Visit note: enclosed bench cell with a six-axis robot arm

The customer glues pairs of small parts, each 10 x 6 x 2 mm, by hand, and the joints vary. They want a guarded bench-top cell in which a six-axis arm takes a part, has it measured, lays UV-curing glue, sets the part on its partner and cures the joint. We supply arm, tool, guard and stations together, 50 cells a year.

What it must do
- Carry 2.5 kg at the flange besides the process tool, and reach 450 mm from the shoulder axis to the flange face.
- Turn every axis at 160 degrees a second or more.
- Align the two parts within 0.2 mm.
- Let the operator load both parts through an opening of at least 400 x 450 mm. Both must stay held while the arm, glue, UV light and lasers are off.
- Stop safely by emergency stop and by opening the guard. No single fault may defeat either.

What it must fit
- A bench bay 800 wide, 950 deep and 950 mm high with the guard shut, cables apart. The bench carries 85 kg.
- Their drive cabinet, which stands apart: 200 V, six servo drives, 300 W for all motors together, and 24 V for the rest.
- Tool flange to ISO 9409-1-31.5-4-M5, for their other tools.
- Their three laser displacement heads, each 73 x 80 x 35 mm, held by two M4 screws.
- Shop air through a 6 mm tube.

Surroundings and upkeep
- Indoors, 20 to 40 °C.
- No loose motor cables where they could catch on the stations.
- The arm must know its position after a power cut. Any backup battery must be changeable with the mains off, with ten minutes in hand.

## Design

**What 2.5 kg does to the shoulder**

The worst case is the arm stretched level. The links are 210 mm and 210 mm long, with a 75 mm offset at the elbow. That puts the wrist centre at 210 + √(210² + 75²) = 433 mm from the shoulder axis, and the flange at 503 mm. The payload asks 2.5 x 9.81 x 0.503 = 12.3 N m of J2. The arm and its tool add an estimated 21 N m, so J2 must hold about 33 N m.

The cabinet gives 300 W. I share it as 80 W each for J1 and J2, 50 W for J3 and 30 W each for J4 to J6. J2 then has 0.255 N m x 160 x 70 % = 28.6 N m continuously and 85 N m at peak. A ratio of 200 would lift the load continuously, but at 5000 rpm it gives only 150 degrees a second, under the 160 asked. I keep 160:1 and 187 degrees a second, so lifting through the stretched pose with full payload is for short times only. That stays open: J2's effective torque over the customer's cycle must be worked out, and above 28.6 N m it needs a stronger motor, with watts taken from J1. Holding it there takes at most 33 / 160 = 0.21 N m of the motor's 0.255, as the reducer's friction helps. The brake holds 0.32 x 160 = 51 N m.

**The other five axes**

- J1 is vertical, so gravity asks no torque of it. Its 24 N m rated and 72 N m peak serve acceleration.
- J3 sees 2.5 x 9.81 x 0.293 = 7.2 N m from the payload and an estimated 6 N m from the forearm, wrist and tool, against 15 N m rated. That is close, and to be tested.
- J4 and J5 each see 2.5 x 9.81 x 0.07 = 1.7 N m from the payload, plus the tool, against 7 and 6.7 N m.
- J6 turns about the payload's own line. The dispenser beside it asks 0.18 x 9.81 x 0.05 = 0.1 N m, against 5 N m.

All six reducers are strain wave units with crossed roller bearings. J2, J3 and J5 also have a ball bearing on the far side, so these joints are held on both sides.

**Where the arm stands**

The stations' feet take about 205 mm from front to back. With the arm in the middle of the deck, its 170 mm shoulder leaves 236 mm in front, so the stations would crowd it. I set it 125 mm further back, which leaves 361 mm.

Facing straight forward, its rear plug would then end 203 mm behind the axis, at 328 mm from the cell's middle, but the pane's inner face is at 321 mm. Turning the base 45 degrees points the plug at a corner and clears the pane.

**Drives inside the links**

J2's motor lies on the joint axis and runs out through the hollow left hub. J3 cannot copy that. Its motor, brake and encoder are 82 mm long, and the upper arm's cheeks stand 86 mm apart, which leaves no room for the reducer, and the left hub must pass the harness. A belt lets the motor sit 108 mm nearer the shoulder. J4 and J5 are belted too. J4's reducer is hollow, because the harness must follow the forearm's axis.

J2 and J3 stop on hardened pins in arc grooves. At peak torque J2's 8 mm pin takes 85 / 0.0465 = 1830 N, and J3's 5 mm pin takes 44 / 0.032 = 1380 N. With a 3.5 mm lever they bend to about 130 and 390 MPa. The blow of a moving arm comes on top, and must be worked out before release.

**Castings for fifty arms**

The links are hollow, with bosses and webs inside. Milling them from solid would remove most of the block and could not reach the base's inner rooms. Fifty sets do not justify a die. So base, shoulder, upper arm, elbow, forearm and wrist are sand-cast in A356 with draft, and 2 to 4 mm of stock on most of the faces that are machined.

The seats of J2 and J3 in each half of the upper arm are bored in one set-up and held to 0.03 mm. One ring of each support bearing floats, so small errors do not load the balls.

The links' covers are PA12, sintered and painted. Turntable, motor plates, tool adapter, tool plate and valve clamp are 6061. The input shafts and the tool flange are 42CrMo4.

**A frame that lets its panes grow**

A frame welded from plain tube would need every pane screwed or clamped on. Slotted 38.1 mm aluminium profile holds 6 mm polycarbonate in rubber gaskets. From 20 to 40 °C a 704 mm pane outgrows the aluminium by about 0.6 mm, so each pane is 2 mm smaller than the room between its gaskets. The deck is 12 mm aluminium plate on four levelling feet, and the pinned stations can be lifted off and put back in place.

**Two pockets that meet**

The nest and the pick tip each have a pocket of 10.1 x 6.1 mm, 0.6 mm deep, over a vacuum recess. Each part can shift 0.05 mm either way, so the pair can be 0.10 mm out along each edge before the arm's own error. The tip is sprung by 3 mm, and a steel leaf against its flank keeps it square.

**Stopping, and what stays on**

The stop button and the coded door switch each have two channels and a relay of their own. Opening the door stops the arm and cuts UV, lasers, auger and glue pressure. With the door open the arm moves only in teach mode, with the enabling switch held. Both vacuums stay on, so the operator can lay in the parts and hold each with its console button. The other two console buttons start the cycle.

The arm can reach the panes, and only software zones hold it back. One fault there could drive it through the guard at someone outside, so no cell may be released like this. Either the zones must be safety-rated and cut the drives while the arm can still stop short of the panes, or panes, door and latch must be proven to hold the arm at full speed with 2.5 kg. The first needs the arm's stopping distances, and the customer's word on whether their cabinet can monitor the axes to that standard. The second needs an impact trial. The model has neither yet.

**The harness**

Motor leads, encoder bus, air tube and signal lead run inside the arm. They roll round J1 in a loop of 35 mm radius, pass J2's motor in the 7 mm gap of its hub, and go through J4 in a 14 mm guard tube. Every joint that they pass has a grip on both sides. The tool's leads and tubes start from the forearm and can be renewed from outside.

**Building and servicing it**

The waist is assembled on the bench and lowered into the base. Then come J2, the upper arm, the elbow and the left cheek, which lifts straight off again. Forearm, wrist and covers follow. The harness is threaded joint by joint as the arm grows. The arm goes on to the deck before the panes slide down between the posts and the roof closes over them.

The battery board sits behind the rear connector panel, on slack leads. Its capacitor lasts an estimated 0.22 F x 30 kΩ x ln(3.1 / 2.5) = 1420 s, about 24 minutes, of which I count on 20.

**Check against the brief**

- Volume of 50 a year: the processes suit it, but foundry and machining hours are to be worked out; not costed.
- Payload of 2.5 kg besides the tool: not yet shown for repeated lifts. Stretched level, J2 holds it with 0.21 N m at the motor against 0.255, and lifts it for short times with 33 N m against 85 at peak, but only 28.6 continuously. Once the cycle's torque is known, repeated lifts there are to be tested for heat, in J3 as well.
- Reach: met, 503 mm against 450.
- Speed: met by gearing; the slowest axis is J2 at 187 degrees a second. Lifting full payload level at 160 asks 33 x 2.79 / 0.7 = 132 W of J2's 80 W motor, so its short-time curve must be checked, then the speed tested.
- Alignment within 0.2 mm: to be tested. The pockets use 0.10 mm of it along each edge.
- Opening: met, 444 x 504 mm against 400 x 450.
- Loading with parts held and hazards off: provided by the circuit; to be tested with the stops.
- Emergency and guard stops: two channels each; fault behaviour to be tested.
- Guarded cell: missed. One fault in the software zones could drive the arm through a pane.
- Bay: met, 706 wide, 836 deep and 822 mm high against 800, 950 and 950, over stop button, console, junction box and corner caps.
- Mass: estimated 68 to 73 kg against 85; to be weighed.
- Cabinet: met for the motors' rated 300 W at 200 V. Their joint peaks and the 24 V load are still to be summed and put to the customer.
- Flange, laser heads and air tube: met, with four M5 on 31.5 mm, two M4 to each head and a 6 mm tube.
- 20 to 40 °C: met for the panes; drive temperature to be tested.
- No loose motor cables: met for the arm's six motors. The dispenser's lead and the tool's tubes hang outside from the forearm; their clearance from the stations is to be tested.
- Position after a power cut: kept by absolute encoders on a lithium cell; to be tested.
- Battery change: estimated 20 minutes; to be tested.

**Weak spots still open**

The slack turn of leads round J2's motor rolls at a radius of only 10 to 13 mm, about three lead diameters, where moving leads usually need seven or more. It needs a wider turn, or leads that their maker rates for this radius. Service looks there first. With this tool fitted, J5 is limited to -30 to 90 degrees and J6 to -15 to 60. While J3 is past 140 degrees, J4 must stay within ±90. J6 has no hard stop. The controller must be set to hold all these limits before release, as no stop does.

design.py (build123d, millimetres) builds the pieces and their assembly, and ends with product, the parts list, where each made piece names the folder of its shop programs. Part 1 of 6:

FILE: design.py
import functools
import math
from collections import namedtuple

from build123d import *


# ---------------------------------------------------------------- kinds of feature
# Holes and pockets open toward "way" at "level" on that axis; their points and outlines lie on the other two axes.
Holes = namedtuple("Holes", "kind way level points d depth through", defaults=[False])
Pocket = namedtuple("Pocket", "way level depth outline tool label")
WAYS = {"+X": (1, 0, 0), "-X": (-1, 0, 0), "+Y": (0, 1, 0), "-Y": (0, -1, 0), "+Z": (0, 0, 1), "-Z": (0, 0, -1)}
PITCH = {3: 0.5, 4: 0.7, 5: 0.8, 6: 1, 8: 1.25, 10: 1.5}
CLEAR = {3: 3.4, 4: 4.5, 5: 5.5, 6: 6.6, 8: 9}
CENTRE = [(0, 0)]
THROUGH = True
LEAD_IN = 0.5  # chamfer of seats and spigots
EDGE_BREAK, SHEET_BREAK = 0.5, 0.25  # on the cut edges of plate and sheet that a hand meets
PLAY = 0.04  # comes off the spigots
TIGHT = 0.01  # on the one ring of each ball bearing that is pressed; half of it on journals under 10 mm
SLIDING = 0.05  # on the other ring, which floats; a fifth of it on the input bearings
PRESS = 0.02  # interference of the dowels and the flange pin
STOCK = 2  # on the cast faces that are machined
DRAFT = math.tan(math.radians(1.3))
CUT = Mode.SUBTRACT
LEAD_D, LEAD_PITCH, SQUEEZE = 4, 4.1, 0.4  # the leads of the harness; its clamps, ties and grips are so much smaller than what they hold
TIE_SCREW, TIE_BASE, TIE_SADDLE, TIE_STRAP = (5, 9), 1, 2.5, 1.1  # screw-on ties: the screw stands so far beside and along the leads


def polar(r, angle, at=(0, 0)):
    return (at[0] + r * math.cos(math.radians(angle)), at[1] + r * math.sin(math.radians(angle)))


def ring(pcd, count, start=0, at=(0, 0)):
    return [polar(pcd / 2, start + 360 * k / count, at) for k in range(count)]


def grid(us, vs):
    return [(u, v) for u in us for v in vs]


def outline(circles, inset=0):
    """The face inside a band laid anticlockwise round circles (u, v, r); a negative r is a hollow curve."""
    wheels, runs, edges = [(Vector(u, v), r - inset) for u, v, r in circles], [], []
    for (a, ra), (b, rb) in zip(wheels, wheels[1:] + wheels[:1]):
        along, sine = (b - a).normalized(), (ra - rb) / (b - a).length
        out = along * sine + Vector(along.Y, -along.X) * math.sqrt(1 - sine * sine)
        runs.append((a + out * ra, b + out * rb))
    for (p, q), (r, _) in zip(runs, runs[1:] + runs[:1]):
        edges += [Edge.make_line(p, q), Edge.make_tangent_arc(q, q - p, r)]
    return Face(Wire(edges))


def corners(u0, v0, u1, v1, r):
    return [(u0 + r, v0 + r, r), (u1 - r, v0 + r, r), (u1 - r, v1 - r, r), (u0 + r, v1 - r, r)]


def polygon(points):
    """A face through points (u, v), or (u, v, r) where the corner is rounded."""
    spots, ends, edges = [Vector(*p[:2]) for p in points], [], []
    for k, (at, point) in enumerate(zip(spots, points)):
        r = point[2] if len(point) == 3 else 0
        before, after = ((spots[i] - at).normalized() for i in (k - 1, (k + 1) % len(spots)))
        half = math.radians(before.get_angle(after)) / 2
        ends.append([at + way * (r / math.tan(half) if r else 0) for way in (before, after)])
        if r:
            edges.append(Edge.make_three_point_arc(ends[-1][0], at + (before + after).normalized() * (r / math.sin(half) - r), ends[-1][1]))
    return Face(Wire(edges + [Edge.make_line(a[1], b[0]) for a, b in zip(ends, ends[1:] + ends[:1])]))


def oblong(u0, v0, u1, v1, r=0):
    return polygon([(u0, v0, r), (u1, v0, r), (u1, v1, r), (u0, v1, r)])


def disc(d, at=(0, 0), bore=0):
    rims = [Wire.make_circle(size / 2, Plane((*at, 0))) for size in (d, bore) if size]
    return Face(rims[0], rims[1:])


def slot(at, angle, travel, width):
    return outline([(*polar(way * travel / 2, angle, at), width / 2) for way in (-1, 1)])


def arc_slot(r, middle, half, width, at=(0, 0)):
    a, b = middle - half, middle + half
    sides = [Edge.make_three_point_arc(*(polar(r + s * width / 2, t, at) for t in (a, middle, b))) for s in (1, -1)]
    ends = [Edge.make_three_point_arc(*(polar(width / 2, t + s * k, polar(r, t, at)) for k in (0, 90, 180))) for t, s in ((b, 1), (a, -1))]
    return Face(Wire([sides[0], ends[0], sides[1], ends[1]]))


def wedge(middle, half, r=60):
    return polygon([(0, 0), *[polar(r, middle + side * half) for side in (-1, 0, 1)]])


def plane(axis, level):
    return {"X": Plane.YZ.offset(level), "Y": Plane.XZ.offset(-level), "Z": Plane.XY.offset(level)}[axis]


def facing(way, level, at=(0, 0)):
    """A place whose z points along way."""
    base = plane(way[1], level)
    return Plane(base.from_local_coords(at), base.x_dir, WAYS[way]).location


def mouths(holes, lift=0):
    return [facing(holes.way, holes.level, at) * Pos(0, 0, lift) for at in holes.points]


def floors(holes, lift=0):
    return mouths(holes, lift - holes.depth)


def exits(holes):
    return [at * Rot(180, 0, 0) for at in floors(holes)]


# ---------------------------------------------------------------- the arm's skeleton; in each link x is forward, y left, z up
SHOULDER_HEIGHT, UPPER_LENGTH, ELBOW_OFFSET, FOREARM_LENGTH, FLANGE_REACH = 280, 210, 75, 210, 70
BASE_AT, BASE_TURN = (2, 125), -45
POSE = {"J1": -32.6, "J2": 30, "J3": 97, "J4": -2, "J5": 54, "J6": 12}
LIMITS = {"J1": (-160, 160), "J2": (-120, 120), "J3": (19, 160), "J4": (-160, 160), "J5": (-120, 120), "J6": (-360, 360)}
OVERRUN = 3  # degrees from the limits of J2, J3 and J5 to their stops
J2_AT, J3_AT, J4_AT = (0, SHOULDER_HEIGHT), (0, UPPER_LENGTH), (0, ELBOW_OFFSET)

# Strain wave units with cases to the robot maker's drawing, measured back from the output face; bolt circles are (pcd, count, thread)
Gear = namedtuple("Gear", "out_d out_bolts proud body_d front flange_d thick bolts spigot_d spigot cup_d floor wave bore")
GEAR_20 = Gear(46, (32, 8, 6), 3, 72, 28, 93, 10, (82, 8, 5), 56, 3, 50, 14, (-41, -31), 8)
GEAR_17 = Gear(36, (25, 8, 4), 3, 62, 3, 62, 23.5, (56, 10, 3), 48, 2, 42, 13, (-27, -19), 10)
GEAR_14_HOLLOW = Gear(42, (32, 8, 3), 3, 56, 17, 70, 8, (64, 8, 3), 48, 10, 35, 10, (-25, -17), 17)
GEAR_14 = Gear(34, (25, 8, 3), 3, 55, 3, 55, 14.5, (49, 6, 3), 38, -2, 35, 8, (-15.5, -9.5), 8)
GEAR_11 = Gear(40, (31.5, 6, 3), 1, 65, 1, 65, 10, (57, 6, 3), 46, 12, 28, 9, (-24, -16), 6)
HALF_STEP = 22.5  # of a circle of eight bolts
PILOT_DEPTH = 2  # each output flange enters its link so far
OUT_PILOT = 16  # the outputs of J3 and J5 are centred by this spigot, whose seat is bored through the support bearing's side
IN_LINE, CENTRES_TRUE = 0.02, 0.03  # position of the two seats of a joint, and of the two joints of a link; the floating rings take up both
J1_OUT, J2_OUT, J3_OUT, J4_OUT, J5_OUT, J6_OUT = 153, -62, -16.5, 90.5, -21.5, 62  # output faces

# Servo motors with shafts to the robot maker's drawing, measured from the flange face
Motor = namedtuple("Motor", "size pcd pilot shaft shoulder reach stator brake encoder rotor_d")
MOTOR_80 = Motor(40, 46, 30, 8, 7, 17, 50, 24, 18, 20)
MOTOR_50 = MOTOR_80._replace(stator=40)
MOTOR_30 = Motor(28, 30, 20, 6, 5, 13, 38, 18, 16, 14)
FLAT = 0.5  # depth of the flats on shafts
SHAFT_SHORT, HUB_TIGHT = 0.3, 0.03  # a motor's shaft ends inside its hub, so that the washer clamps; the hubs of J3 and J5 are pressed on
PLATE_FLANGE, PLATE_THICK, PLATE_SPIGOT = 7, 10, 53  # motor plate of J1 and J2
SEAL_WASHER, O_RING = 0.5, (62, 1.5)
Seal = namedtuple("Seal", "shaft d width")  # lip seals on the reducers' inputs
PLATE_SEAL, J3_SEAL, J4_SEAL, J5_SEAL, J6_SEAL = Seal(10, 16, 4), Seal(8, 12, 3), Seal(20, 26, 4), Seal(6, 10, 2), Seal(8, 14, 3)

# Belts of 3 mm pitch
BELT_PITCH, PULLEY_TEETH, J4_TEETH = 3, 24, 30
J3_CENTRES, J4_CENTRES, J5_CENTRES = 108, 33, 87
J4_SLANT, J5_SLANT = 25, 188
WIDE_PULLEY, NARROW_PULLEY = 11, 8
J3_MOTOR_AT = (0, UPPER_LENGTH - J3_CENTRES)
J4_MOTOR_AT = polar(J4_CENTRES, J4_SLANT, J4_AT)
J5_MOTOR_AT = polar(J5_CENTRES, J5_SLANT)
BEARINGS = {"618/6": (6, 13, 3.5), "688": (8, 16, 5), "6704": (20, 27, 4), "6804": (20, 32, 7), "6808": (40, 52, 7), "6812": (60, 78, 10)}


def housing(bearing, pressed=False):
    """Diameter and depth of a bearing's seat. A pressed ring stops on its floor; a floating one has depth to spare."""
    _, outside, width = BEARINGS[bearing]
    if pressed:
        return outside - TIGHT, width
    return (outside + SLIDING / 5, width + 0.2) if outside < 40 else (outside + SLIDING, width + 0.5)


def journal(bearing, pressed=True):
    bore = BEARINGS[bearing][0]
    return bore + (TIGHT / 2 if bore < 10 else TIGHT) if pressed else bore - SLIDING


# The stop pins of J2 and J3 run in arc grooves of the cheek, and meet solid metal at their ends. Each joint is mastered by a gauge pin that
# passes the cheek into the next link, opposite the stop pin: J2 at 0 and J3 at 90 degrees
Stop = namedtuple("Stop", "at r swing pin_d pin_length gauge_r")
STOP_PROUD, STOP_DEEP, STOP_PLAY, GAUGE_D = 6, 5.5, 0.6, 3
J2_STOP = Stop((0, 0), 46.5, LIMITS["J2"][1] + OVERRUN, 8, 20, 43.5)
J3_STOP = Stop(J3_AT, 32, LIMITS["J3"][1] - 90 + OVERRUN, 5, 16, 30.5)


def stop_groove(stop):
    return arc_slot(stop.r, -90, stop.swing - math.degrees(STOP_PLAY / 2 / stop.r), stop.pin_d + STOP_PLAY, stop.at)


def stop_pin_hole(stop, at):
    return Holes("ream", "+Y", NECK_HALF, [polar(stop.r, -90, at)], stop.pin_d - PRESS, stop.pin_length - STOP_PROUD)


def gauge_hole(stop, at):
    return Holes("ream", "+Y", NECK_HALF, [polar(stop.gauge_r, 90, at)], GAUGE_D, 6.5, THROUGH)


def hole_and_slot(pins):
    """Of two dowels, the first stands in a reamed hole and the second in a slot that points at it."""
    (u0, v0), (u1, v1) = pins.points
    return [pins._replace(points=pins.points[:1]),
            Pocket(pins.way, pins.level, pins.depth, slot((u1, v1), math.degrees(math.atan2(v1 - v0, u1 - u0)), 1.5, pins.d + PLAY), pins.d - 1, "dowel slot")]


def back(gear):
    """From a unit's output face to the face that it is mounted by."""
    return gear.front + gear.thick


def along_belt(u, v):
    """A point u along the J5 belt from the wrist centre, and v across it."""
    return polar(v, J5_SLANT - 90, polar(u, J5_SLANT))


def tie_height(bundle):
    """From a tie's base to the middle of its bundle."""
    return TIE_SADDLE + (bundle - SQUEEZE) / 2


# The harness is gripped on both sides of every joint that it passes; its bundles have eight, seven and two leads
LOOP_BUNDLE, ARM_BUNDLE, WRIST_BUNDLE = 13.4, 2 * LEAD_PITCH + LEAD_D, LEAD_PITCH + LEAD_D

# ---------------------------------------------------------------- base
BASE_TOP, BASE_R, BASE_BACK, BOX_HALF, FOOT_HALF, FOOT_BOLT, FOOT_HIGH = 154, 85, -145, 52, 80, 67, 16
J1_SEAT = J1_OUT - back(GEAR_20) - PLATE_FLANGE
BASE_WEB, BASE_MOUTH, LID_SEAT, LID_D, SHEET = 10, 104, 5, 124, 2
J1_STOP_R = 73
FOOT_POINTS = grid((-FOOT_BOLT, FOOT_BOLT), (-FOOT_BOLT, FOOT_BOLT))
FOOT_SPOTS = Holes("spot", "+Z", FOOT_HIGH + 4, FOOT_POINTS, 18, 4)
BASE_PINS = Holes("ream", "-Z", 0, [(70, -45), (-70, 45)], 6, 8)
LID_TAPS = Holes("tap", "-Z", LID_SEAT, ring(114, 4, 45), 4, 7.5)
PANEL_TAPS = Holes("tap", "-X", BASE_BACK, grid((-45, 45), (22, 128)), 4, 7.5)
J1_CASE_HOLES = Holes("drill", "+Z", J1_SEAT, ring(*GEAR_20.bolts[:2], HALF_STEP), CLEAR[5], BASE_WEB, THROUGH)
J1_PIN_HOLE = Holes("ream", "+Z", J1_SEAT, [(GEAR_20.bolts[0] / 2, 0)], 4 - PRESS, BASE_WEB, THROUGH)  # clocks the J1 drive
J1_MOTOR_TURN = 180 + HALF_STEP
# The harness rolls round J1 as a U that lies on its side, between a machined drum and a plastic guide
LOOP_R, LOOP_BEND, LOOP_HIGH, LOOP_START, LOOP_TURN = 59.5, 35, tie_height(LOOP_BUNDLE), 225, 325
DRUM_D, GUIDE_D, GUIDE_SEAT, GUIDE_TOP, GUIDE_WALL = 103, 138, 58, 147, 1.5
LOOP_FLOOR, LOOP_CLAMP_R = GUIDE_SEAT + GUIDE_WALL, DRUM_D / 2 + LOOP_HIGH
LOOP_CLAMP_AT = polar(TIE_SCREW[1], LOOP_START - 90, polar(LOOP_CLAMP_R - TIE_SCREW[0], LOOP_START))
GUIDE_TAPS = Holes("tap", "+Z", GUIDE_SEAT, [LOOP_CLAMP_AT, polar(LOOP_R, 120)], 3, 7, THROUGH)
CONNECTOR_FACE = oblong(BASE_BACK - 21, -70, BASE_BACK, 70, 10.2)
WEB_UNDERSIDE = Holes("bore", "-Z", J1_SEAT - BASE_WEB - 3, CENTRE, 92, 3)
FOOT_HOLES = Holes("drill", "-Z", -4, FOOT_POINTS, CLEAR[8], FOOT_HIGH + 7, THROUGH)
BASE_CUTS = [
    Pocket("-Z", -5, 5, oblong(-105, -105, 105, 105, 20), 20, "mounting face"), Pocket("-Z", 5, 71, CONNECTOR_FACE, 20, "connector face"),
    Holes("bore", "-Z", 0, CENTRE, LID_D + 2, LID_SEAT), *hole_and_slot(BASE_PINS), LID_TAPS,
    Pocket("+Z", BASE_TOP + 5, 5, disc(200), 20, "top rim"), Pocket("+Z", 145, 70, CONNECTOR_FACE, 20, "connector face"),
    Holes("bore", "+Z", J1_SEAT + 3, CENTRE, DRUM_D + 9, 3), Pocket("+Z", J1_SEAT, J1_SEAT - GUIDE_SEAT, disc(GUIDE_D + 2, bore=DRUM_D), 16, "loop's drum and floor"),
    Holes("seat", "+Z", J1_SEAT, CENTRE, PLATE_SPIGOT, BASE_WEB, THROUGH), J1_CASE_HOLES, J1_PIN_HOLE]
PANEL_OUTLINE = oblong(-51, 11, 51, 139, 5)
MAIN_SOCKET_AT, SIGNAL_SOCKET_AT, AIR_INLET_AT = (-13, 57), (25, 63), (25, 38)
EARTH_AT, STRAP_AT = (-31, 31), (-20, 20)  # two clinched studs: one inward for the incoming earth alone, one outward for the deck's strap
MAIN_SOCKET_D, SIGNAL_SOCKET_D, AIR_INLET_D = 36, 16, 12
BOARD_SIZE, BOARD_Z, BOARD_THICK, STANDOFF, STANDOFF_D = (74, 44), 102, 1.6, 8, 4.2
BOARD_HOLES = Holes("drill", "+Z", BOARD_THICK, grid((-33, 33), (-18, 18)), 3.2, BOARD_THICK, THROUGH)
STANDOFF_HOLES = Holes("drill", "-X", BASE_BACK - SHEET, [(u, BOARD_Z + v) for u, v in BOARD_HOLES.points], STANDOFF_D, SHEET, THROUGH)

PLATE_MOTOR_SPOTS = Holes("spot", "+Z", PLATE_THICK - 3.2, ring(MOTOR_80.pcd, 4, 45), 6.5, 1.7 + SEAL_WASHER)
PLATE_TAPS = Holes("tap", "+Z", PLATE_THICK, ring(GEAR_20.bolts[0], 2, 90 - J1_MOTOR_TURN), 5, PLATE_FLANGE, THROUGH)  # hold the J1 drive together while it is lowered in
MOTOR_PLATE_CUTS = [
    Pocket("+Z", PLATE_THICK, 1.15, disc(O_RING[0] + 3.8, bore=O_RING[0] - 0.4), 2, "O-ring groove"), PLATE_MOTOR_SPOTS,
    Holes("drill", "+Z", PLATE_THICK - 3.2, PLATE_MOTOR_SPOTS.points, CLEAR[3], PLATE_THICK - 3.2, THROUGH),
    Holes("drill", "+Z", PLATE_THICK, ring(*GEAR_20.bolts[:2]), CLEAR[5], PLATE_FLANGE, THROUGH), PLATE_TAPS,
    Holes("drill", "+Z", PLATE_THICK, [polar(GEAR_20.bolts[0] / 2, -J1_MOTOR_TURN)], 4.3, PLATE_FLANGE, THROUGH)]

# ---------------------------------------------------------------- turntable and shoulder
TABLE_D, TABLE_TOP, SHOULDER_FOOT = 116, 161, 155
TABLE_UNDER = J1_OUT - PILOT_DEPTH
TABLE_WAY_R, TABLE_CLAMP_R, LOOP_END = 44.5, 46.5, 240
TABLE_CLAMP_TAP = Holes("tap", "+Z", TABLE_TOP, [polar(TIE_SCREW[1], LOOP_END - 90, polar(TABLE_CLAMP_R + TIE_SCREW[0], LOOP_END))], 3, TABLE_TOP - TABLE_UNDER, THROUGH)
J1_OUT_HOLES = Holes("drill", "+Z", TABLE_TOP, ring(*GEAR_20.out_bolts[:2], HALF_STEP), CLEAR[6], TABLE_TOP - J1_OUT, THROUGH)
TABLE_HOLES = Holes("drill", "+Z", TABLE_TOP, ring(104, 6, 30), CLEAR[5], TABLE_TOP - TABLE_UNDER, THROUGH)
TURNTABLE_CUTS = [Pocket("+Z", TABLE_TOP, TABLE_TOP - TABLE_UNDER + 0.5, arc_slot(TABLE_WAY_R, 180, 8, 18), 12, "cable way"), J1_OUT_HOLES, TABLE_HOLES, TABLE_CLAMP_TAP]
BARREL_R, NECK_HALF, WALL = 52, 42, 5
SHOULDER_SIDE = [(*J2_AT, BARREL_R), (-94, 220, -56), (-120, 148, 14), (120, 148, 14), (94, 220, -56)]
SHOULDER_LOBE = [(0, 160, 42), (-98, 140, 16), (98, 140, 16)]
J2_SEAT = J2_OUT + back(GEAR_20) + PLATE_FLANGE
J2_WEB, J2_HUB_BORE = 12, PLATE_SPIGOT  # the seat of the drive is bored through the hub
CHEEK_IN = NECK_HALF + 1
J2_HUB_END = CHEEK_IN + BEARINGS["6812"][2]
J2_BORES = [Holes("seat", "-Y", J2_SEAT, [J2_AT], PLATE_SPIGOT, J2_WEB, THROUGH), Holes("seat", "+Y", J2_HUB_END, [J2_AT], J2_HUB_BORE, 18, THROUGH)]
HUB_LEAD_R, HUB_LEAD_FAN, HUB_GRIP_THICK, HUB_GRIPS = 23, 38.5, 5, (34, J2_HUB_END - 3)  # the leads fan out under the J2 motor, with a rubber grip in each mouth of the hub
J1_STOP_TAP = Holes("tap", "-Z", SHOULDER_FOOT, [(0, -J1_STOP_R)], 6, 11.5)
J2_CASE_TAPS = Holes("tap", "-Y", J2_SEAT, ring(*GEAR_20.bolts[:2], at=J2_AT), 5, J2_WEB, THROUGH)
J2_STOP_HOLE = stop_pin_hole(J2_STOP, J2_AT)._replace(through=True)
USER_TAPS = Holes("tap", "-Y", -BASE_R, grid((-7.5, 7.5), (182,)), 4, 7.5)  # for the user's cable holders, on both sides
USER_PAD = outline([(*at, 12) for at in USER_TAPS.points])
SKIRT_SPOTS = [Holes("spot", way, side * (BASE_R + 0.5), [(0, 164)], 7, 2) for way, side in (("-Y", -1), ("+Y", 1))]  # a sunk screw under each pad
SKIRT_TAPS = [Holes("tap", spot.way, math.copysign(BASE_R - 1.5, spot.level), spot.points, 3, 5, spot.way == "+Y") for spot in SKIRT_SPOTS]
SHOULDER_PORT = Holes("drill", "+X", BARREL_R, [J2_AT], 10, 8, THROUGH)
SHOULDER_CUTS = [
    Pocket("-Z", SHOULDER_FOOT - 5, 5, disc(200), 20, "underside"),
    Holes("seat", "-Z", SHOULDER_FOOT, CENTRE, TABLE_D, TABLE_TOP - SHOULDER_FOOT),
    Holes("tap", "-Z", TABLE_TOP, TABLE_HOLES.points, 5, 11.5), J1_STOP_TAP,
    Pocket("-Y", -NECK_HALF - 3, 3, disc(122, J2_AT), 16, "right face"),
    Holes("bore", "-Y", -NECK_HALF, [J2_AT], GEAR_20.flange_d + 1, NECK_HALF + J2_SEAT),
    J2_BORES[0], J2_CASE_TAPS,
    Pocket("-Y", -BASE_R - 3, 3, USER_PAD, 16, "user pad"), USER_TAPS,
    Pocket("+Y", BASE_R + 3, 3, USER_PAD, 16, "user pad"), USER_TAPS._replace(way="+Y", level=BASE_R), *SKIRT_SPOTS, *SKIRT_TAPS,
    Pocket("+Y", J2_HUB_END + 3, 3, disc(84, J2_AT), 16, "hub end"),
    Pocket("+Y", J2_HUB_END, J2_HUB_END - NECK_HALF, disc(122, J2_AT, 64), 16, "left face"),
    Holes("boss", "+Y", J2_HUB_END, [J2_AT], journal("6812"), J2_HUB_END - CHEEK_IN),
    J2_BORES[1], J2_STOP_HOLE, gauge_hole(J2_STOP, J2_AT)]

# ---------------------------------------------------------------- upper arm
UPPER_SIDE = [(0, 0, 54), (*J3_AT, 39), (-117, 68, -80)]
BOX_BROW = (23, 134)  # the box's upper front corner stands back, so that the folded forearm can roll
UPPER_BOX = [(16, 69, 8), (38, 92, 8), (*BOX_BROW, 10), (-26, 134, 10), (-28, 82, 8), (-16, 69, 8)]
UPPER_SEAM, UPPER_CROWN, UPPER_TAPER = 62, 22, [(84, 25), (73, 150)]
BELT_FLOOR, CHEEK_FLOOR, J2_WEB_FACE, ARM_PARTING = 50, 56, -70, -51
UPPER_SCREWS = [(43, 38), (36, 165), (-32, 165), (-32, 46)]
UPPER_ROOM = [(32, 140, 7), (*UPPER_SCREWS[1], -6), (*J3_AT, 33), (*UPPER_SCREWS[2], -6), (-25, 140, 7)]
BELT_ROOM = [(30, 66, 10), *UPPER_ROOM, (-22, 66, 10)]
CABLE_ROOM = [(0, 0, 47), (*UPPER_SCREWS[0], -6), (37, 70, 7), *UPPER_ROOM, (-24, 66, 7), (*UPPER_SCREWS[3], -6)]
MOTOR_WINDOW = corners(-22, J3_MOTOR_AT[1] - 24, 22, J3_MOTOR_AT[1] + 26, 6.5)
BOX_SCREWS = [(15, 70), BOX_BROW, (-26, 134), (-15, 70), (37, 93), (-27, 83)]
J2_OUT_HOLES = Holes("drill", "-Y", J2_WEB_FACE, ring(*GEAR_20.out_bolts[:2]), CLEAR[6], J2_OUT - J2_WEB_FACE, THROUGH)
J3_CASE_HOLES = Holes("drill", "-Y", -BELT_FLOOR, ring(*GEAR_17.bolts[:2], at=J3_AT), CLEAR[3], BELT_FLOOR - CHEEK_IN, THROUGH)
J3_PLATE_TAPS = Holes("tap", "-Y", -BELT_FLOOR, grid((-26.5, 26.5), (J3_MOTOR_AT[1],)), 4, 7, THROUGH)
J3_PLATE_THICK, J3_SEAL_FACE = 3, -BELT_FLOOR - 4
GATE_PAD = oblong(-25, -75, 25, -53.3)  # where the gate is milled off
UPPER_ARM_CUTS = [
    Pocket("+Y", CHEEK_IN + 5, 5, outline(UPPER_BOX, -14), 20, "joint face"),
    Holes("bore", "+Y", -CHEEK_IN, CENTRE, GEAR_20.body_d + 3, -CHEEK_IN - J2_OUT - PILOT_DEPTH),
    Holes("seat", "+Y", J2_OUT + PILOT_DEPTH, CENTRE, GEAR_20.out_d, PILOT_DEPTH),
    Holes("bore", "+Y", 3 - CHEEK_IN, [J3_AT], 72, 3),
    Holes("seat", "+Y", -CHEEK_IN, [J3_AT], GEAR_17.spigot_d, 2.5),
    Holes("tap", "+Y", CHEEK_IN, BOX_SCREWS, 5, 12),
    Holes("drill", "+Y", -CHEEK_IN - 2.5, [J3_AT], J3_SEAL.d - 2, 11, THROUGH),
    Holes("seat", "+Y", -CHEEK_IN - 2.5, [J3_AT], *housing("688")),
    Pocket("-Y", J2_WEB_FACE - 3, 3, disc(70), 20, "screw pad"),
    Pocket("-Y", -UPPER_SEAM - 9, 9, outline(UPPER_SIDE, -14) - disc(84), 12, "cover face"),
    Pocket("-Y", -UPPER_SEAM, 22, GATE_PAD, 16, "gate"),
    Pocket("-Y", J3_SEAL_FACE - 3, 3, disc(40, J3_AT), 12, "bearing boss"), Holes("seat", "-Y", J3_SEAL_FACE, [J3_AT], J3_SEAL.d, J3_SEAL.width + 0.5, THROUGH),
    Pocket("-Y", -UPPER_SEAM, UPPER_SEAM - BELT_FLOOR, outline(BELT_ROOM) - disc(24, J3_AT), 12, "belt room"),
    Pocket("-Y", -BELT_FLOOR, 7, outline(MOTOR_WINDOW), 12, "motor window"),
    J2_OUT_HOLES, J3_CASE_HOLES, J3_PLATE_TAPS, Holes("tap", "-Y", -UPPER_SEAM, UPPER_SCREWS, 3, 7)]
CLIP_HALF, CLIP_THICK, CHEEK_CLIPS = 13.5, 1.5, [(2, 140), (2, 170)]  # harness clamps
CHEEK_CLIP_TAPS = Holes("tap", "+Y", CHEEK_FLOOR, [(x + side * CLIP_HALF, z) for x, z in CHEEK_CLIPS for side in (-1, 1)], 3, 8)
CLIP_WINDOW, CHEEK_TIE_AT = (3 * LEAD_D - SQUEEZE, 2 * LEAD_D - SQUEEZE), (30, 76)
CHEEK_TIE_TAP = CHEEK_CLIP_TAPS._replace(points=[(CHEEK_TIE_AT[0] + TIE_SCREW[0], CHEEK_TIE_AT[1] - TIE_SCREW[1])])
CHEEK_SPOTS = Holes("spot", "+Y", UPPER_SEAM, BOX_SCREWS, 10, 9)
# The cheek has no dowels: its two bearings locate it. J2 and J3 are swung with its six screws snug, and then these are tightened. Both bearings
# float in it, so it lifts straight off
CHEEK_CUTS = [
    Pocket("-Y", CHEEK_IN - 3, 3, outline(UPPER_SIDE, -14), 20, "joint face"),
    Holes("bore", "-Y", CHEEK_IN, CENTRE, 73, CHEEK_FLOOR - CHEEK_IN, THROUGH),
    Holes("seat", "-Y", CHEEK_IN, CENTRE, *housing("6812")),
    Holes("bore", "-Y", CHEEK_IN, [J3_AT], 48, CHEEK_FLOOR - CHEEK_IN, THROUGH),
    Holes("seat", "-Y", CHEEK_IN, [J3_AT], *housing("6808")),
    *[Pocket("-Y", CHEEK_IN, STOP_DEEP, stop_groove(stop), stop.pin_d, "stop groove") for stop in (J2_STOP, J3_STOP)],
    Holes("ream", "-Y", CHEEK_IN, [polar(stop.gauge_r, 90, stop.at) for stop in (J2_STOP, J3_STOP)], GAUGE_D, 15, THROUGH),
    Holes("drill", "-Y", CHEEK_IN, BOX_SCREWS, CLEAR[5], 11, THROUGH),
    Pocket("+Y", UPPER_SEAM + 5, 5, outline(UPPER_SIDE, -14), 20, "cover face"), Pocket("+Y", UPPER_SEAM, 20, GATE_PAD, 16, "gate"), CHEEK_SPOTS,
    Holes("tap", "+Y", UPPER_SEAM, UPPER_SCREWS, 3, 7), CHEEK_CLIP_TAPS, CHEEK_TIE_TAP]

# ---------------------------------------------------------------- elbow housing
ARM_SEAM, ARM_CROWN, COVER_WALL, COVER_GRIP = 44, 11, 2, 4
ELBOW_FRONT = J4_OUT - PILOT_DEPTH - 1
PARTING_BEAD = 0.3  # the fine seam along the middle of the housing
ELBOW_SIDE = [(-67, 75, 34), (20, -39, -80), (78, 112, 80), (120, 52, 20), (120, 98, 20), (80, -282, 400)]
ELBOW_NECK = [(0, 0, 38.5), (66, 6, -26), (66, 48, 10), (-56, 56, 10), (-66, 14, -26)]
NECK_ROOM = [(0, 2, 31), (66, 6, -32), (46, 44, 7), (-44, 52, 7), (-66, 14, -32)]
ELBOW_ROOM = [(-58, 75, 29), (20, -39, -85), (48, 50, 7), (48, 105, 7)]
ELBOW_SCREWS = [(70, ELBOW_OFFSET + 22), (70, ELBOW_OFFSET - 22), (-92, ELBOW_OFFSET)]
J3_WEB_FACE, J3_HUB_BORE, J4_WALL, J4_MOTOR_FACE = -8.5, 33, 55, 37
J3_HUB_END = CHEEK_IN + BEARINGS["6808"][2]
J4_SEAT = J4_OUT - back(GEAR_14_HOLLOW)
J4_REAR_BEARING = -back(GEAR_14_HOLLOW) - GEAR_14_HOLLOW.spigot  # the hollow shaft runs in two bearings, with a lip seal outside each
J4_REAR_SEAL, J4_FRONT_SEAL = J4_REAR_BEARING - J4_SEAL.width - 0.5, -1
J3_OUT_HOLES = Holes("drill", "-Y", J3_OUT, ring(*GEAR_17.out_bolts[:2]), CLEAR[4], J3_WEB_FACE - J3_OUT, THROUGH)
J3_PILOT = Holes("seat", "-Y", J3_OUT, CENTRE, OUT_PILOT, J3_OUT_HOLES.depth + STOCK, THROUGH)
J3_STOP_HOLE = stop_pin_hole(J3_STOP, (0, 0))
J4_CASE_TAPS = Holes("tap", "+X", J4_SEAT, ring(*GEAR_14_HOLLOW.bolts[:2], at=J4_AT), 3, 7)
J4_STOP_TAP = Holes("tap", "-Z", ELBOW_OFFSET - 43.5, [(81, 0)], 6, 9, THROUGH)
ELBOW_USER_TAPS = Holes("tap", "+Z", ELBOW_OFFSET + 42.5, grid((60,), (-17.5, 17.5)), 4, 7.5)
J4_BRACKET_TAPS = Holes("tap", "+Y", ARM_SEAM, grid((60,), (J4_MOTOR_AT[1] - 8, J4_MOTOR_AT[1] + 8)), 3, 7)
ELBOW_TIE_AT, ELBOW_TAB, TAB_THICK = (-36, 61), [(-62, 38), (-44, 22), (-30, 48, 8), (-30, 67, 4), (-51, 67, 4)], 8  # a cast tab carries the harness tie
ELBOW_TIE_TAP = Holes("tap", "+Y", 0, [(ELBOW_TIE_AT[0] - TIE_SCREW[1], ELBOW_TIE_AT[1] - TIE_SCREW[0])], 3, TAB_THICK, THROUGH)
ELBOW_CUTS = [
    Pocket("+Y", J3_HUB_END + 3, 3, disc(64), 16, "hub end"),
    Pocket("+Y", ARM_SEAM + 3, 3, oblong(-120, 23, 110, 135, 9), 16, "left cover face"),
    Pocket("+Y", J3_HUB_END, J3_HUB_END - NECK_HALF, disc(81, bore=43), 16, "left face"),
    Holes("boss", "+Y", J3_HUB_END, CENTRE, journal("6808"), J3_HUB_END - CHEEK_IN),
    Holes("spot", "+Y", J3_HUB_END, CENTRE, J3_HUB_BORE, J3_HUB_END - J3_WEB_FACE),
    J3_STOP_HOLE, gauge_hole(J3_STOP, (0, 0)), J4_BRACKET_TAPS, Holes("tap", "+Y", ARM_SEAM, ELBOW_SCREWS, 3, 7),
    Pocket("-Y", -ARM_SEAM - 3, 3, oblong(-120, 23, 110, 135, 9), 16, "right cover face"),
    Holes("bore", "-Y", -NECK_HALF, CENTRE, GEAR_17.body_d + 2, NECK_HALF + J3_OUT - PILOT_DEPTH),
    Holes("bore", "-Y", J3_OUT - PILOT_DEPTH, CENTRE, GEAR_17.out_d + 1, PILOT_DEPTH), J3_PILOT,
    J3_OUT_HOLES, Holes("tap", "-Y", -ARM_SEAM, ELBOW_SCREWS, 3, 7),
    Pocket("+X", ELBOW_FRONT + 5, 5, oblong(-60, 15, 60, 135, 9), 16, "front face"),
    Holes("bore", "+X", ELBOW_FRONT, [J4_AT], GEAR_14_HOLLOW.flange_d + 1, ELBOW_FRONT - J4_SEAT),
    Holes("seat", "+X", J4_SEAT, [J4_AT], GEAR_14_HOLLOW.spigot_d, J4_SEAT - J4_WALL + 2, THROUGH)]
BRACKET_WALL, BRACKET_FOOT, BRACKET_END, BRACKET_HALF = 3, 4, 64.5, 15  # J4 motor bracket
BRACKET_OUTLINE = oblong(J4_MOTOR_FACE, J4_MOTOR_AT[1] - BRACKET_HALF, BRACKET_END, J4_MOTOR_AT[1] + BRACKET_HALF)
BRACKET_SPAN = (round(J4_MOTOR_AT[0] - BRACKET_HALF), ARM_SEAM + BRACKET_FOOT)
BRACKET_MOTOR_HOLES = Holes("drill", "-X", J4_MOTOR_FACE, ring(MOTOR_30.pcd, 4, 45, J4_MOTOR_AT), CLEAR[3], BRACKET_WALL, THROUGH)
J4_BRACKET_CUTS = [
    Pocket("-Y", BRACKET_SPAN[0], ARM_SEAM - BRACKET_SPAN[0], oblong(J4_MOTOR_FACE + BRACKET_WALL, 55, 85, 125), 16, "step"),
    *[Pocket("+Y", BRACKET_SPAN[1], BRACKET_FOOT + 0.5, slot(at, 90, 6, CLEAR[3]), 3, "tension slot") for at in J4_BRACKET_TAPS.points],
    Holes("seat", "-X", J4_MOTOR_FACE, [J4_MOTOR_AT], MOTOR_30.pilot, BRACKET_WALL, THROUGH), BRACKET_MOTOR_HOLES]

# ---------------------------------------------------------------- forearm, about the wrist centre
FOREARM_BACK = J4_OUT - PILOT_DEPTH - FOREARM_LENGTH
FOREARM_SIDE = [(0, 0, 37), (-60, -157, 200), (-150, 23, 20), (-150, -23, 20), (-60, 157, 200)]
FORK_HALF, FORK_ROOT, FORK_FLOOR, J4_WEB_FACE, PAD_TOP = 33.5, -65, 39, -114, 42
FOREARM_SCREWS = [(-22, 34), (-22, -34), (-116, 0)]
FORK_ROOM = [(0, 0, 32), (*FOREARM_SCREWS[0], -5), (-46, 30, 7), (-103, 30, 7), (-103, -30, 7), (-46, -30, 7), (*FOREARM_SCREWS[1], -5)]
GUARD_D, GUARD_BORE, GUARD_LENGTH, HUB_PILOT, HUB_FLANGE, HUB_THICK, HUB_BORE = 17, 14, 58, 44, 60, 3, 33
J5_PLATE_THICK, INPUT_PLATE_THICK = 2.5, 4.5
J4_OUT_HOLES = Holes("drill", "-X", FOREARM_BACK + PILOT_DEPTH, ring(*GEAR_14_HOLLOW.out_bolts[:2]), CLEAR[3], J4_WEB_FACE - FOREARM_BACK - PILOT_DEPTH, THROUGH)
J5_INPUT_TAPS = Holes("tap", "-Y", -FORK_FLOOR, [along_belt(30, 19), along_belt(36, 0), along_belt(30, -19)], 4, 6, THROUGH)
J5_PLATE_TAPS = Holes("tap", "-Y", -FORK_FLOOR, [along_belt(62, 18), along_belt(62, -18)], 4, 7)
HUB_SEAT = Holes("seat", "+Y", FORK_FLOOR, CENTRE, HUB_PILOT, FORK_FLOOR - FORK_HALF, THROUGH)
HUB_TAPS = Holes("tap", "+Y", FORK_FLOOR, [polar(26, angle) for angle in (55, 135, 225, 305)], 3, 6, THROUGH)  # uneven, so that the hub fits one way only
FORK_TIE_AT = (-52, 12)
FORK_TIE_TAP = Holes("tap", "+Y", FORK_FLOOR, [(FORK_TIE_AT[0] - TIE_SCREW[1], FORK_TIE_AT[1] - TIE_SCREW[0])], 3, 8.5)
BRACKET_TAPS = Holes("tap", "+Z", PAD_TOP, [(-90.5, 6), (-104, 31)], 3, 6, THROUGH)
EJECTOR_TAPS = Holes("tap", "+Z", PAD_TOP, [(-99.5, 6), (-104.5, 14)], 3, 6, THROUGH)
J4_STOP_HOLE = Holes("ream", "-X", FOREARM_BACK, [(0, 31.7)], 6 - PRESS, 14, THROUGH)
SCREW_WAY = Holes("spot", "+X", FORK_ROOT + 5, CENTRE, 40, FORK_ROOT + 5 - J4_WEB_FACE)  # to the J4 output screws
TOOL_SOCKET_AT, TOOL_UNION_AT, BULKHEAD_D, UNION_ENDS = (-89, 30.5), (-89, 17.5), 8, (-13, 11)  # the arm's signal lead and air line end here
SOCKET_ENDS, PLUG_OUTLET, PLUG_TOP = (-11, 3), (14, 0, 13), 17
BULKHEAD_ROOM = Pocket("+Z", PAD_TOP, 7, outline([(*at, 6.1) for at in (TOOL_SOCKET_AT, TOOL_UNION_AT)]), 8, "room of the tool socket")
FOREARM_CUTS = [
    Pocket("+Y", ARM_SEAM + 3, 3, outline(FOREARM_SIDE, -12), 16, "left cover face"),
    Pocket("+Y", ARM_SEAM, ARM_SEAM - FORK_FLOOR, outline(FORK_ROOM), 12, "cable room"),
    HUB_SEAT, HUB_TAPS, FORK_TIE_TAP, Holes("tap", "+Y", ARM_SEAM, FOREARM_SCREWS, 3, 7),
    Pocket("-Y", -ARM_SEAM - 3, 3, outline(FOREARM_SIDE, -12), 16, "right cover face"),
    Pocket("-Y", -ARM_SEAM, ARM_SEAM - FORK_FLOOR, outline(FORK_ROOM), 12, "belt room"),
    Holes("seat", "-Y", -FORK_FLOOR, CENTRE, GEAR_14.body_d, FORK_FLOOR - FORK_HALF, THROUGH),
    Holes("bore", "-Y", -FORK_FLOOR, [J5_MOTOR_AT], 39, 9),
    J5_INPUT_TAPS, J5_PLATE_TAPS, Holes("tap", "-Y", -ARM_SEAM, FOREARM_SCREWS, 3, 7),
    SCREW_WAY, Pocket("-X", FOREARM_BACK - 5, 5, oblong(-60, -60, 60, 60, 9), 16, "rear face"),
    Holes("seat", "-X", FOREARM_BACK, CENTRE, GEAR_14_HOLLOW.out_d, PILOT_DEPTH),
    Holes("seat", "-X", J4_OUT_HOLES.level, CENTRE, GUARD_D, J4_OUT_HOLES.depth, THROUGH), J4_OUT_HOLES, J4_STOP_HOLE,
    Pocket("+Z", PAD_TOP + 2, 2, oblong(-132, -1, -81, 39, 4.5), 8, "ejector pad"), BRACKET_TAPS, EJECTOR_TAPS, BULKHEAD_ROOM]
INPUT_PLATE_OUTLINE = outline([(0, 0, 30), *[(*at, 5) for at in J5_INPUT_TAPS.points]])
INPUT_PLATE_SPAN = (-FORK_FLOOR - INPUT_PLATE_THICK, 1.5 - FORK_FLOOR)
J5_CASE_HOLES = Holes("drill", "+Y", -FORK_FLOOR, ring(*GEAR_14.bolts[:2], J5_SLANT), CLEAR[3], INPUT_PLATE_THICK, THROUGH)
INPUT_PLATE_CUTS = [
    Pocket("+Y", INPUT_PLATE_SPAN[1], 1.5, disc(110, bore=GEAR_14.spigot_d + 1), 12, "seating face"),
    Holes("boss", "+Y", INPUT_PLATE_SPAN[1], CENTRE, GEAR_14.spigot_d - PLAY, 1.5),
    Holes("drill", "+Y", INPUT_PLATE_SPAN[1], CENTRE, J5_SEAL.d - 2, 6, THROUGH), Holes("seat", "-Y", INPUT_PLATE_SPAN[0], CENTRE, J5_SEAL.d, J5_SEAL.width + 0.5, THROUGH),
    Holes("seat", "+Y", INPUT_PLATE_SPAN[1], CENTRE, *housing("618/6")), J5_CASE_HOLES,
    Holes("drill", "+Y", -FORK_FLOOR, J5_INPUT_TAPS.points, CLEAR[4], INPUT_PLATE_THICK, THROUGH)]
HUB_HOLES = Holes("drill", "+Z", FORK_FLOOR + HUB_THICK, HUB_TAPS.points, CLEAR[3], HUB_THICK, THROUGH)

# ---------------------------------------------------------------- wrist and flange
WRIST_R, WRIST_HALF, WRIST_SEAM, WRIST_DISC_R, J5_WEB_FACE, J6_MOTOR_FACE, J6_WEB = 36, 32, -3, 30, -17.5, 33, 3
WRIST_FACE = J6_OUT - back(GEAR_11)
WRIST_COVER_SIDE = [(0, 0, WRIST_R), (-37, 13, 13), (-37, -13, 13)]
WRIST_CHANNEL = (-20.5, 28.4)
WRIST_WELL_D, WRIST_WELL_LIP = 6.2, -17  # the third screw's well is open upward as far as its lip, which is 1.4 thick
WRIST_BEARING = WRIST_HALF - BEARINGS["6808"][2]
WRIST_TIE_AT = (-19, 15.3)
# J5's stop: behind the support bearing, a tongue on the hub meets a lug in the wrist; both are so many degrees to each side
J5_LUG_HALF, J5_LUG_TOP, J5_LUG_FLOOR, TONGUE_END = (180 - LIMITS["J5"][1] - OVERRUN) / 2, WRIST_BEARING - 1, 13, 20
J5_STOP_ROOM = (disc(48) - wedge(0, J5_LUG_HALF)).face()
J5_STOP_ROOM = J5_STOP_ROOM.fillet_2d(3.5, J5_STOP_ROOM.vertices().sort_by(Axis.X)[-2:])
J5_OUT_HOLES = Holes("drill", "-Y", J5_OUT, ring(*GEAR_14.out_bolts[:2]), CLEAR[3], J5_WEB_FACE - J5_OUT, THROUGH)
J5_PILOT = Holes("seat", "-Y", J5_OUT, CENTRE, OUT_PILOT, J5_OUT_HOLES.depth + STOCK, THROUGH)
J6_CASE_TAPS = Holes("tap", "+X", WRIST_FACE, ring(*GEAR_11.bolts[:2]), 3, 7)
J6_MOTOR_HOLES = Holes("drill", "+X", J6_MOTOR_FACE + J6_WEB, ring(MOTOR_30.pcd, 4, 45), CLEAR[3], J6_WEB + STOCK, THROUGH)
J6_WASHER_SPOTS = Holes("spot", "+X", J6_MOTOR_HOLES.level, J6_MOTOR_HOLES.points, 6.5, SEAL_WASHER)
WRIST_COVER_TAPS = Holes("tap", "-X", WRIST_SEAM, [(-25, 31.5), (-25, -31.5), (15, 28)], 3, 7)
WRIST_CUTS = [
    Pocket("+Y", WRIST_HALF + 4, 4, oblong(-48, -50, 62, 50, 9), 16, "left face"),
    Holes("bore", "+Y", WRIST_HALF, CENTRE, 49, WRIST_HALF - J5_LUG_TOP),
    Holes("seat", "+Y", WRIST_HALF, CENTRE, *housing("6808", pressed=True)),
    Holes("spot", "+Y", J5_LUG_TOP, CENTRE, HUB_BORE, J5_LUG_TOP - J5_WEB_FACE),
    Pocket("+Y", J5_LUG_TOP, J5_LUG_TOP - J5_LUG_FLOOR, J5_STOP_ROOM, 6, "room of the stop tongue"),
    Pocket("-Y", -WRIST_HALF - 4, 4, oblong(-48, -50, 62, 50, 9), 16, "right face"),
    Holes("bore", "-Y", -WRIST_HALF, CENTRE, GEAR_14.body_d + 2, WRIST_HALF + J5_OUT - PILOT_DEPTH),
    Holes("bore", "-Y", J5_OUT - PILOT_DEPTH, CENTRE, GEAR_14.out_d + 1, PILOT_DEPTH), J5_PILOT, J5_OUT_HOLES,
    Pocket("+X", WRIST_FACE + 5, 5, disc(90), 16, "front face"),
    Holes("seat", "+X", WRIST_FACE, CENTRE, GEAR_11.spigot_d, WRIST_FACE - J6_MOTOR_HOLES.level),
    Holes("seat", "+X", J6_MOTOR_HOLES.level, CENTRE, MOTOR_30.pilot, J6_WEB + STOCK, THROUGH), J6_CASE_TAPS, J6_MOTOR_HOLES, J6_WASHER_SPOTS,
    Pocket("-X", WRIST_SEAM - 1, J6_MOTOR_FACE - WRIST_SEAM + 1, oblong(-15, -18, 15, 18, 6.5), 12, "motor seat"), WRIST_COVER_TAPS]
# ISO 9409-1-31.5-4-M5: 40 h8 outside, 20 H7 recess, 5 H7 pin hole. The flange's z runs out from the reducer's output face.
FLANGE_D, FLANGE_RECESS, FLANGE_PCD, FLANGE_PIN = 40, 20, 31.5, 5
FLANGE_THICK = FLANGE_REACH - J6_OUT
FLANGE_SPOTS = Holes("spot", "+Z", FLANGE_THICK, [polar(FLANGE_PCD / 2, a + b) for a in (0, 180, 270) for b in (-15, 15)], 6, 4)
FLANGE_PIN_HOLE = Holes("ream", "+Z", FLANGE_THICK, [polar(FLANGE_PCD / 2, 90)], FLANGE_PIN, FLANGE_THICK, THROUGH)
# A dowel clocks the flange on J6's output: a shouldered punch presses it into the loose flange, and it slides into the output.
# J6 is at zero when a two-pin gauge enters the flange's pin hole and the hole in the reducer's case
FLANGE_DOWEL, FLANGE_DOWEL_PROUD = 3, 4
FLANGE_DOWEL_HOLE = FLANGE_PIN_HOLE._replace(points=[polar(FLANGE_PCD / 2, 90 - HALF_STEP)], d=FLANGE_DOWEL - PRESS)
J6_DOWEL_HOLE = Holes("ream", "+Z", 0, FLANGE_DOWEL_HOLE.points, FLANGE_DOWEL + 0.1, FLANGE_DOWEL_PROUD + 0.5)

J6_ZERO_HOLE = Holes("ream", "+Z", -GEAR_11.front, [polar(GEAR_11.bolts[0] / 2, 90)], 3, 5)
FLANGE_CUTS = [Holes("drill", "+Z", FLANGE_THICK, FLANGE_SPOTS.points, CLEAR[3], FLANGE_THICK, THROUGH), FLANGE_SPOTS,
               Holes("tap", "+Z", FLANGE_THICK, ring(FLANGE_PCD, 4, 45), 5, FLANGE_THICK, THROUGH), FLANGE_PIN_HOLE, FLANGE_DOWEL_HOLE]

# ---------------------------------------------------------------- tool, hanging from the flange face at z = 0
ADAPTER_D, ADAPTER_THICK, ADAPTER_SPIGOT, TOOL_HALF, TOOL_FOOT = 44, 8, 3, 6, -54
VALVE_AT, VALVE_LEAN, VALVE_D, CLAMP_HALF = (41, -57), 17, 18, 7.5
TOOL_EDGE, PICK_X, PORT_Z, STEM_LENGTH, STEM_STUD, TIP_LENGTH = -22, -15.5, -21, 14, 10, 18
STEM_HEX, STEM_THREAD, STEM_COLLAR, STEM_ROD, STEM_STROKE = 3, 6, 2, 3, 3
ADAPTER_HOLES = Holes("drill", "+Z", 0, ring(FLANGE_PCD, 4, 45), CLEAR[5], ADAPTER_THICK, THROUGH)
ADAPTER_SPOTS = Holes("spot", "+Z", ADAPTER_SPIGOT, grid((-4.5, 4.5), (0,)), 7.6, 5)
ADAPTER_PIN_HOLE = Holes("ream", "+Z", 0, [polar(FLANGE_PCD / 2, -90)], FLANGE_PIN, 4.5)
ADAPTER_DOWELS = Holes("ream", "-Z", -ADAPTER_THICK, grid((-11, 11), (0,)), 4, 4.5)
ADAPTER_CUTS = [ADAPTER_HOLES, Holes("drill", "+Z", ADAPTER_SPIGOT, ADAPTER_SPOTS.points, CLEAR[4], ADAPTER_THICK + ADAPTER_SPIGOT, THROUGH), ADAPTER_SPOTS, ADAPTER_PIN_HOLE,
                *hole_and_slot(ADAPTER_DOWELS)]
TOOL_OUTLINE = polygon([(TOOL_EDGE, -ADAPTER_THICK), (TOOL_EDGE, TOOL_FOOT), (8, TOOL_FOOT, 20), (23.5, -56), (27.5, -43), (17, -43, 4.5), (17, -ADAPTER_THICK)])
CLAMP_ARMS, CLAMP_PIN_ARMS = (21, 31), (26, 38)
TOOL_PORT = Holes("tap", "-Y", -TOOL_HALF, [(-1, PORT_Z)], 5, 5.5)
TOOL_PLUG = Holes("tap", "-X", TOOL_EDGE, [(0, PORT_Z)], 4, 5, THROUGH)
STEM_TAP = Holes("tap", "-Z", TOOL_FOOT, [(PICK_X, 0)], 6, STEM_THREAD + 1.5)
TOOL_DOWELS = Holes("ream", "+Z", -ADAPTER_THICK, ADAPTER_DOWELS.points, ADAPTER_DOWELS.d - PRESS, 6)
TOOL_CLAMP_DOWELS = Holes("ream", "+Y", TOOL_HALF, [polar(arm, 180 - VALVE_LEAN, VALVE_AT) for arm in CLAMP_PIN_ARMS], 3 - PRESS, 5)
TIP_GUIDE_TAPS = Holes("tap", "-X", TOOL_EDGE, grid((-3, 3), (-15,)), 3, 5)
TIP_GUIDE_OUTLINE = oblong(-TOOL_HALF - 1, -78, TOOL_HALF + 1, -10, 2)  # a leaf spring: it presses on the pick tip's flank, and keeps it square without play
TIP_GUIDE_THICK, TIP_GUIDE_PRELOAD = 0.8, 0.3
TOOL_PLATE_CUTS = [TOOL_PORT, Holes("tap", "-Y", -TOOL_HALF, [polar(arm, 180 - VALVE_LEAN, VALVE_AT) for arm in CLAMP_ARMS], 3, 2 * TOOL_HALF, THROUGH),
                   Holes("drill", "-Y", -TOOL_HALF, grid((-8,), (-37, -45)), 3, 2 * TOOL_HALF, THROUGH), TOOL_CLAMP_DOWELS, TOOL_DOWELS]
TOOL_PLATE_DRILLED = [TOOL_PLUG._replace(kind="drill", d=2.5, depth=21, through=False), STEM_TAP._replace(kind="drill", d=5, depth=PORT_Z - TOOL_FOOT),  # vacuum way
                      Holes("tap", "+Z", -ADAPTER_THICK, ADAPTER_SPOTS.points, 4, 7.1), TOOL_PLUG, STEM_TAP, TIP_GUIDE_TAPS]
CLAMP_OUTLINE = polygon([(-42, TOOL_HALF), (-12.5, TOOL_HALF, 4.2), (-12.5, -12, 6), (20, -12, 2), (20, 12, 2), (-42, 12)])
CLAMP_HOLES = Holes("drill", "+Y", 12, [(-arm, 0) for arm in CLAMP_ARMS], CLEAR[3], 12 - TOOL_HALF, THROUGH)
PINCH_HOLES = Holes("drill", "-Y", -12, grid((15,), (-3.5, 3.5)), CLEAR[3], 11, THROUGH)
CLAMP_CUTS = [Holes("seat", "+Z", CLAMP_HALF, CENTRE, VALVE_D, 2 * CLAMP_HALF, THROUGH),
              *[Pocket(way, level, CLAMP_HALF + 0.3, slot((14.5, 0), 0, 16, 3.2), 3, "slit") for way, level in (("+Z", CLAMP_HALF), ("-Z", -CLAMP_HALF))]]
CLAMP_DRILLED = [CLAMP_HOLES, PINCH_HOLES, Holes("tap", "+Y", 12, PINCH_HOLES.points, 3, 11, THROUGH),
                 Holes("ream", "+Y", 12, [(-arm, 0) for arm in CLAMP_PIN_ARMS], TOOL_CLAMP_DOWELS.d, 12 - TOOL_HALF, THROUGH)]
PART, POCKET_PLAY, POCKET_DEEP = (10, 6, 2), 0.1, 0.6  # the cell glues two such parts together
TIP_HALF = (PICK_X - TOOL_EDGE + TIP_GUIDE_PRELOAD, 7)


def part_pocket(way, level, at, size):
    """A pocket that locates a part by its edges, with relieved corners, over a vacuum recess"""
    def rim(inset, r):
        u, v = ((side + POCKET_PLAY) / 2 - inset for side in size)
        return corners(at[0] - u, at[1] - v, at[0] + u, at[1] + v, r)

    return [Holes("spot", way, level, [corner[:2] for corner in rim(0, 0.8)], 2.5, POCKET_DEEP), Pocket(way, level, POCKET_DEEP, outline(rim(0, 1.2)), 2, "part pocket"),
            Pocket(way, level - POCKET_DEEP * sum(WAYS[way]), POCKET_DEEP, outline(rim(1, 1.2)), 2, "vacuum recess")]


TIP_OUTLINE = oblong(-TIP_HALF[0], -TIP_HALF[1], *TIP_HALF, 1)
# Over the nest the tool's y lies along the nest's pocket, so the part lies that way in the tip
TIP_CUTS = [Holes("tap", "+Z", 0, CENTRE, 5, STEM_STUD + 1.5), Holes("drill", "-Z", -TIP_LENGTH, CENTRE, 1.5, 5, THROUGH),
            Pocket("-Z", -TIP_LENGTH, 4, disc(38) - oblong(-5, -6.5, 5, 6.5, 1), 8, "nose"), *part_pocket("-Z", -TIP_LENGTH, (0, 0), (PART[1], PART[0]))]
EJECTOR_BRACKET, BRACKET_SHEET, EJECTOR_HIGH = oblong(-120, 0, -82, 38, 4), 3, 37
EJECTOR_FOOT = PAD_TOP + BRACKET_SHEET
MANIFOLD_TOP, SYRINGE_VALVE_TOP, VACUUM_PORT, SYRINGE_PORT = EJECTOR_FOOT + 4, EJECTOR_FOOT + 21, (-114, 64), (-101, 54)
EJECTOR_INLET = Holes("spot", "+X", -109, [(15, 75)], LEAD_D, 6)  # a sunk push-in port

# ---------------------------------------------------------------- frame, panels, door and console
PROFILE, RAIL_LENGTH, POST_LENGTH, SLOT_WIDTH, SLOT_DEPTH, SLOT_LIP, CORE_HOLE = 38.1, 609.6, 685.8, 8.1, 12, 4, 6.8  # the cell is as deep as it is wide
NUT_COLLAR, FOOT_PAD = 3.6, 3
HALF = PROFILE / 2
POST_AT = RAIL_LENGTH / 2 + HALF
FRONT = -POST_AT - HALF
DECK_UNDER, DECK_THICK = 45, 12
DECK_TOP = DECK_UNDER + DECK_THICK
LOW_RAIL = DECK_TOP + HALF
TOP_RAIL = LOW_RAIL + POST_LENGTH + PROFILE
MID_HEIGHT = (LOW_RAIL + TOP_RAIL) / 2
CORNER_BORE, CORNER_FLOOR, END_THREAD = 20, 7, 22
CORNER_CUTS = [hole for way in ("+Z", "+X", "+Y") for hole in (
    Holes("spot", way, HALF, CENTRE, CORNER_BORE, PROFILE - CORNER_FLOOR), Holes("drill", way, CORNER_FLOOR - HALF, CENTRE, CLEAR[8], CORNER_FLOOR, THROUGH))]
PANE, PANE_BITE = 6, 10
PANE_ROOM = 1  # comes off each edge of a pane, which grows more than its frame
PANE_FRONT, PANE_BACK = -POST_AT - PANE / 2, -POST_AT + PANE / 2
OPENING, DOOR_SIZE = (-236, 124, 208, 628, 4), (-245, 103, 211, 645, 5)
DOOR_FACE = PANE_FRONT - PANE
HINGE_AT, HINGE_HEIGHTS, HINGE_REACH, HINGE_HALF, LEAF, DOOR_OPEN = (-248, DOOR_FACE - 5), (206, 538), 37, 23, 4.5, 115
HINGE_SCREW, HINGE_PITCH, DOOR_SWING = 25, 12, 179.9  # folded back, the door meets the post
HINGE_ROWS = [z + s * HINGE_PITCH for z in HINGE_HEIGHTS for s in (-1, 1)]
LATCH_AT, LATCH_D, BUTTON_D, STOP_BUTTON_AT = (243, 376), 16, 22, (-175, 230)
SWITCH_ROWS = (LATCH_AT[1] - 19, LATCH_AT[1] + 19)
LATCH_TURN, LATCH_LUG = 90, 20  # a lug on the knob's tail runs in a gap of the body's collar
HINGE_HOLES = Holes("drill", "-Y", PANE_FRONT, grid((HINGE_AT[0] - HINGE_SCREW,), HINGE_ROWS), CLEAR[5], PANE, THROUGH)
SWITCH_HOLES = Holes("drill", "-Y", PANE_FRONT, grid((218,), SWITCH_ROWS), CLEAR[5], PANE, THROUGH)
SADDLE_HOLES = Holes("drill", "-Y", PANE_FRONT, grid((263, 281), (384,)), CLEAR[4], PANE, THROUGH)
FRONT_PANEL_CUTS = [HINGE_HOLES, SWITCH_HOLES, SADDLE_HOLES, Holes("bore", "-Y", PANE_FRONT, [LATCH_AT], LATCH_D + 0.3, PANE, THROUGH)]
RIGHT_PANEL_CUTS = [Holes("bore", "-Y", PANE_FRONT, [STOP_BUTTON_AT], BUTTON_D + 0.3, PANE, THROUGH)]  # IEC 60947-5-1, 22 mm
TERMINAL_HOLES = Holes("drill", "-Y", PANE_FRONT, grid((-245, -152), (120,)), CLEAR[5], PANE, THROUGH)
REGULATOR_HOLES = Holes("drill", "-Y", PANE_FRONT, grid((-283,), (120, 200)), CLEAR[5], PANE, THROUGH)
WINDOW_X, WINDOW_HALF, WINDOW_SILL, WINDOW_TOP, ENTRY_Z = 185, 76, 112, 237, 126  # the cable window, which the arm's plug passes
REAR_WINDOW = oblong(WINDOW_X - WINDOW_HALF, WINDOW_SILL, WINDOW_X + WINDOW_HALF, WINDOW_TOP, 4)
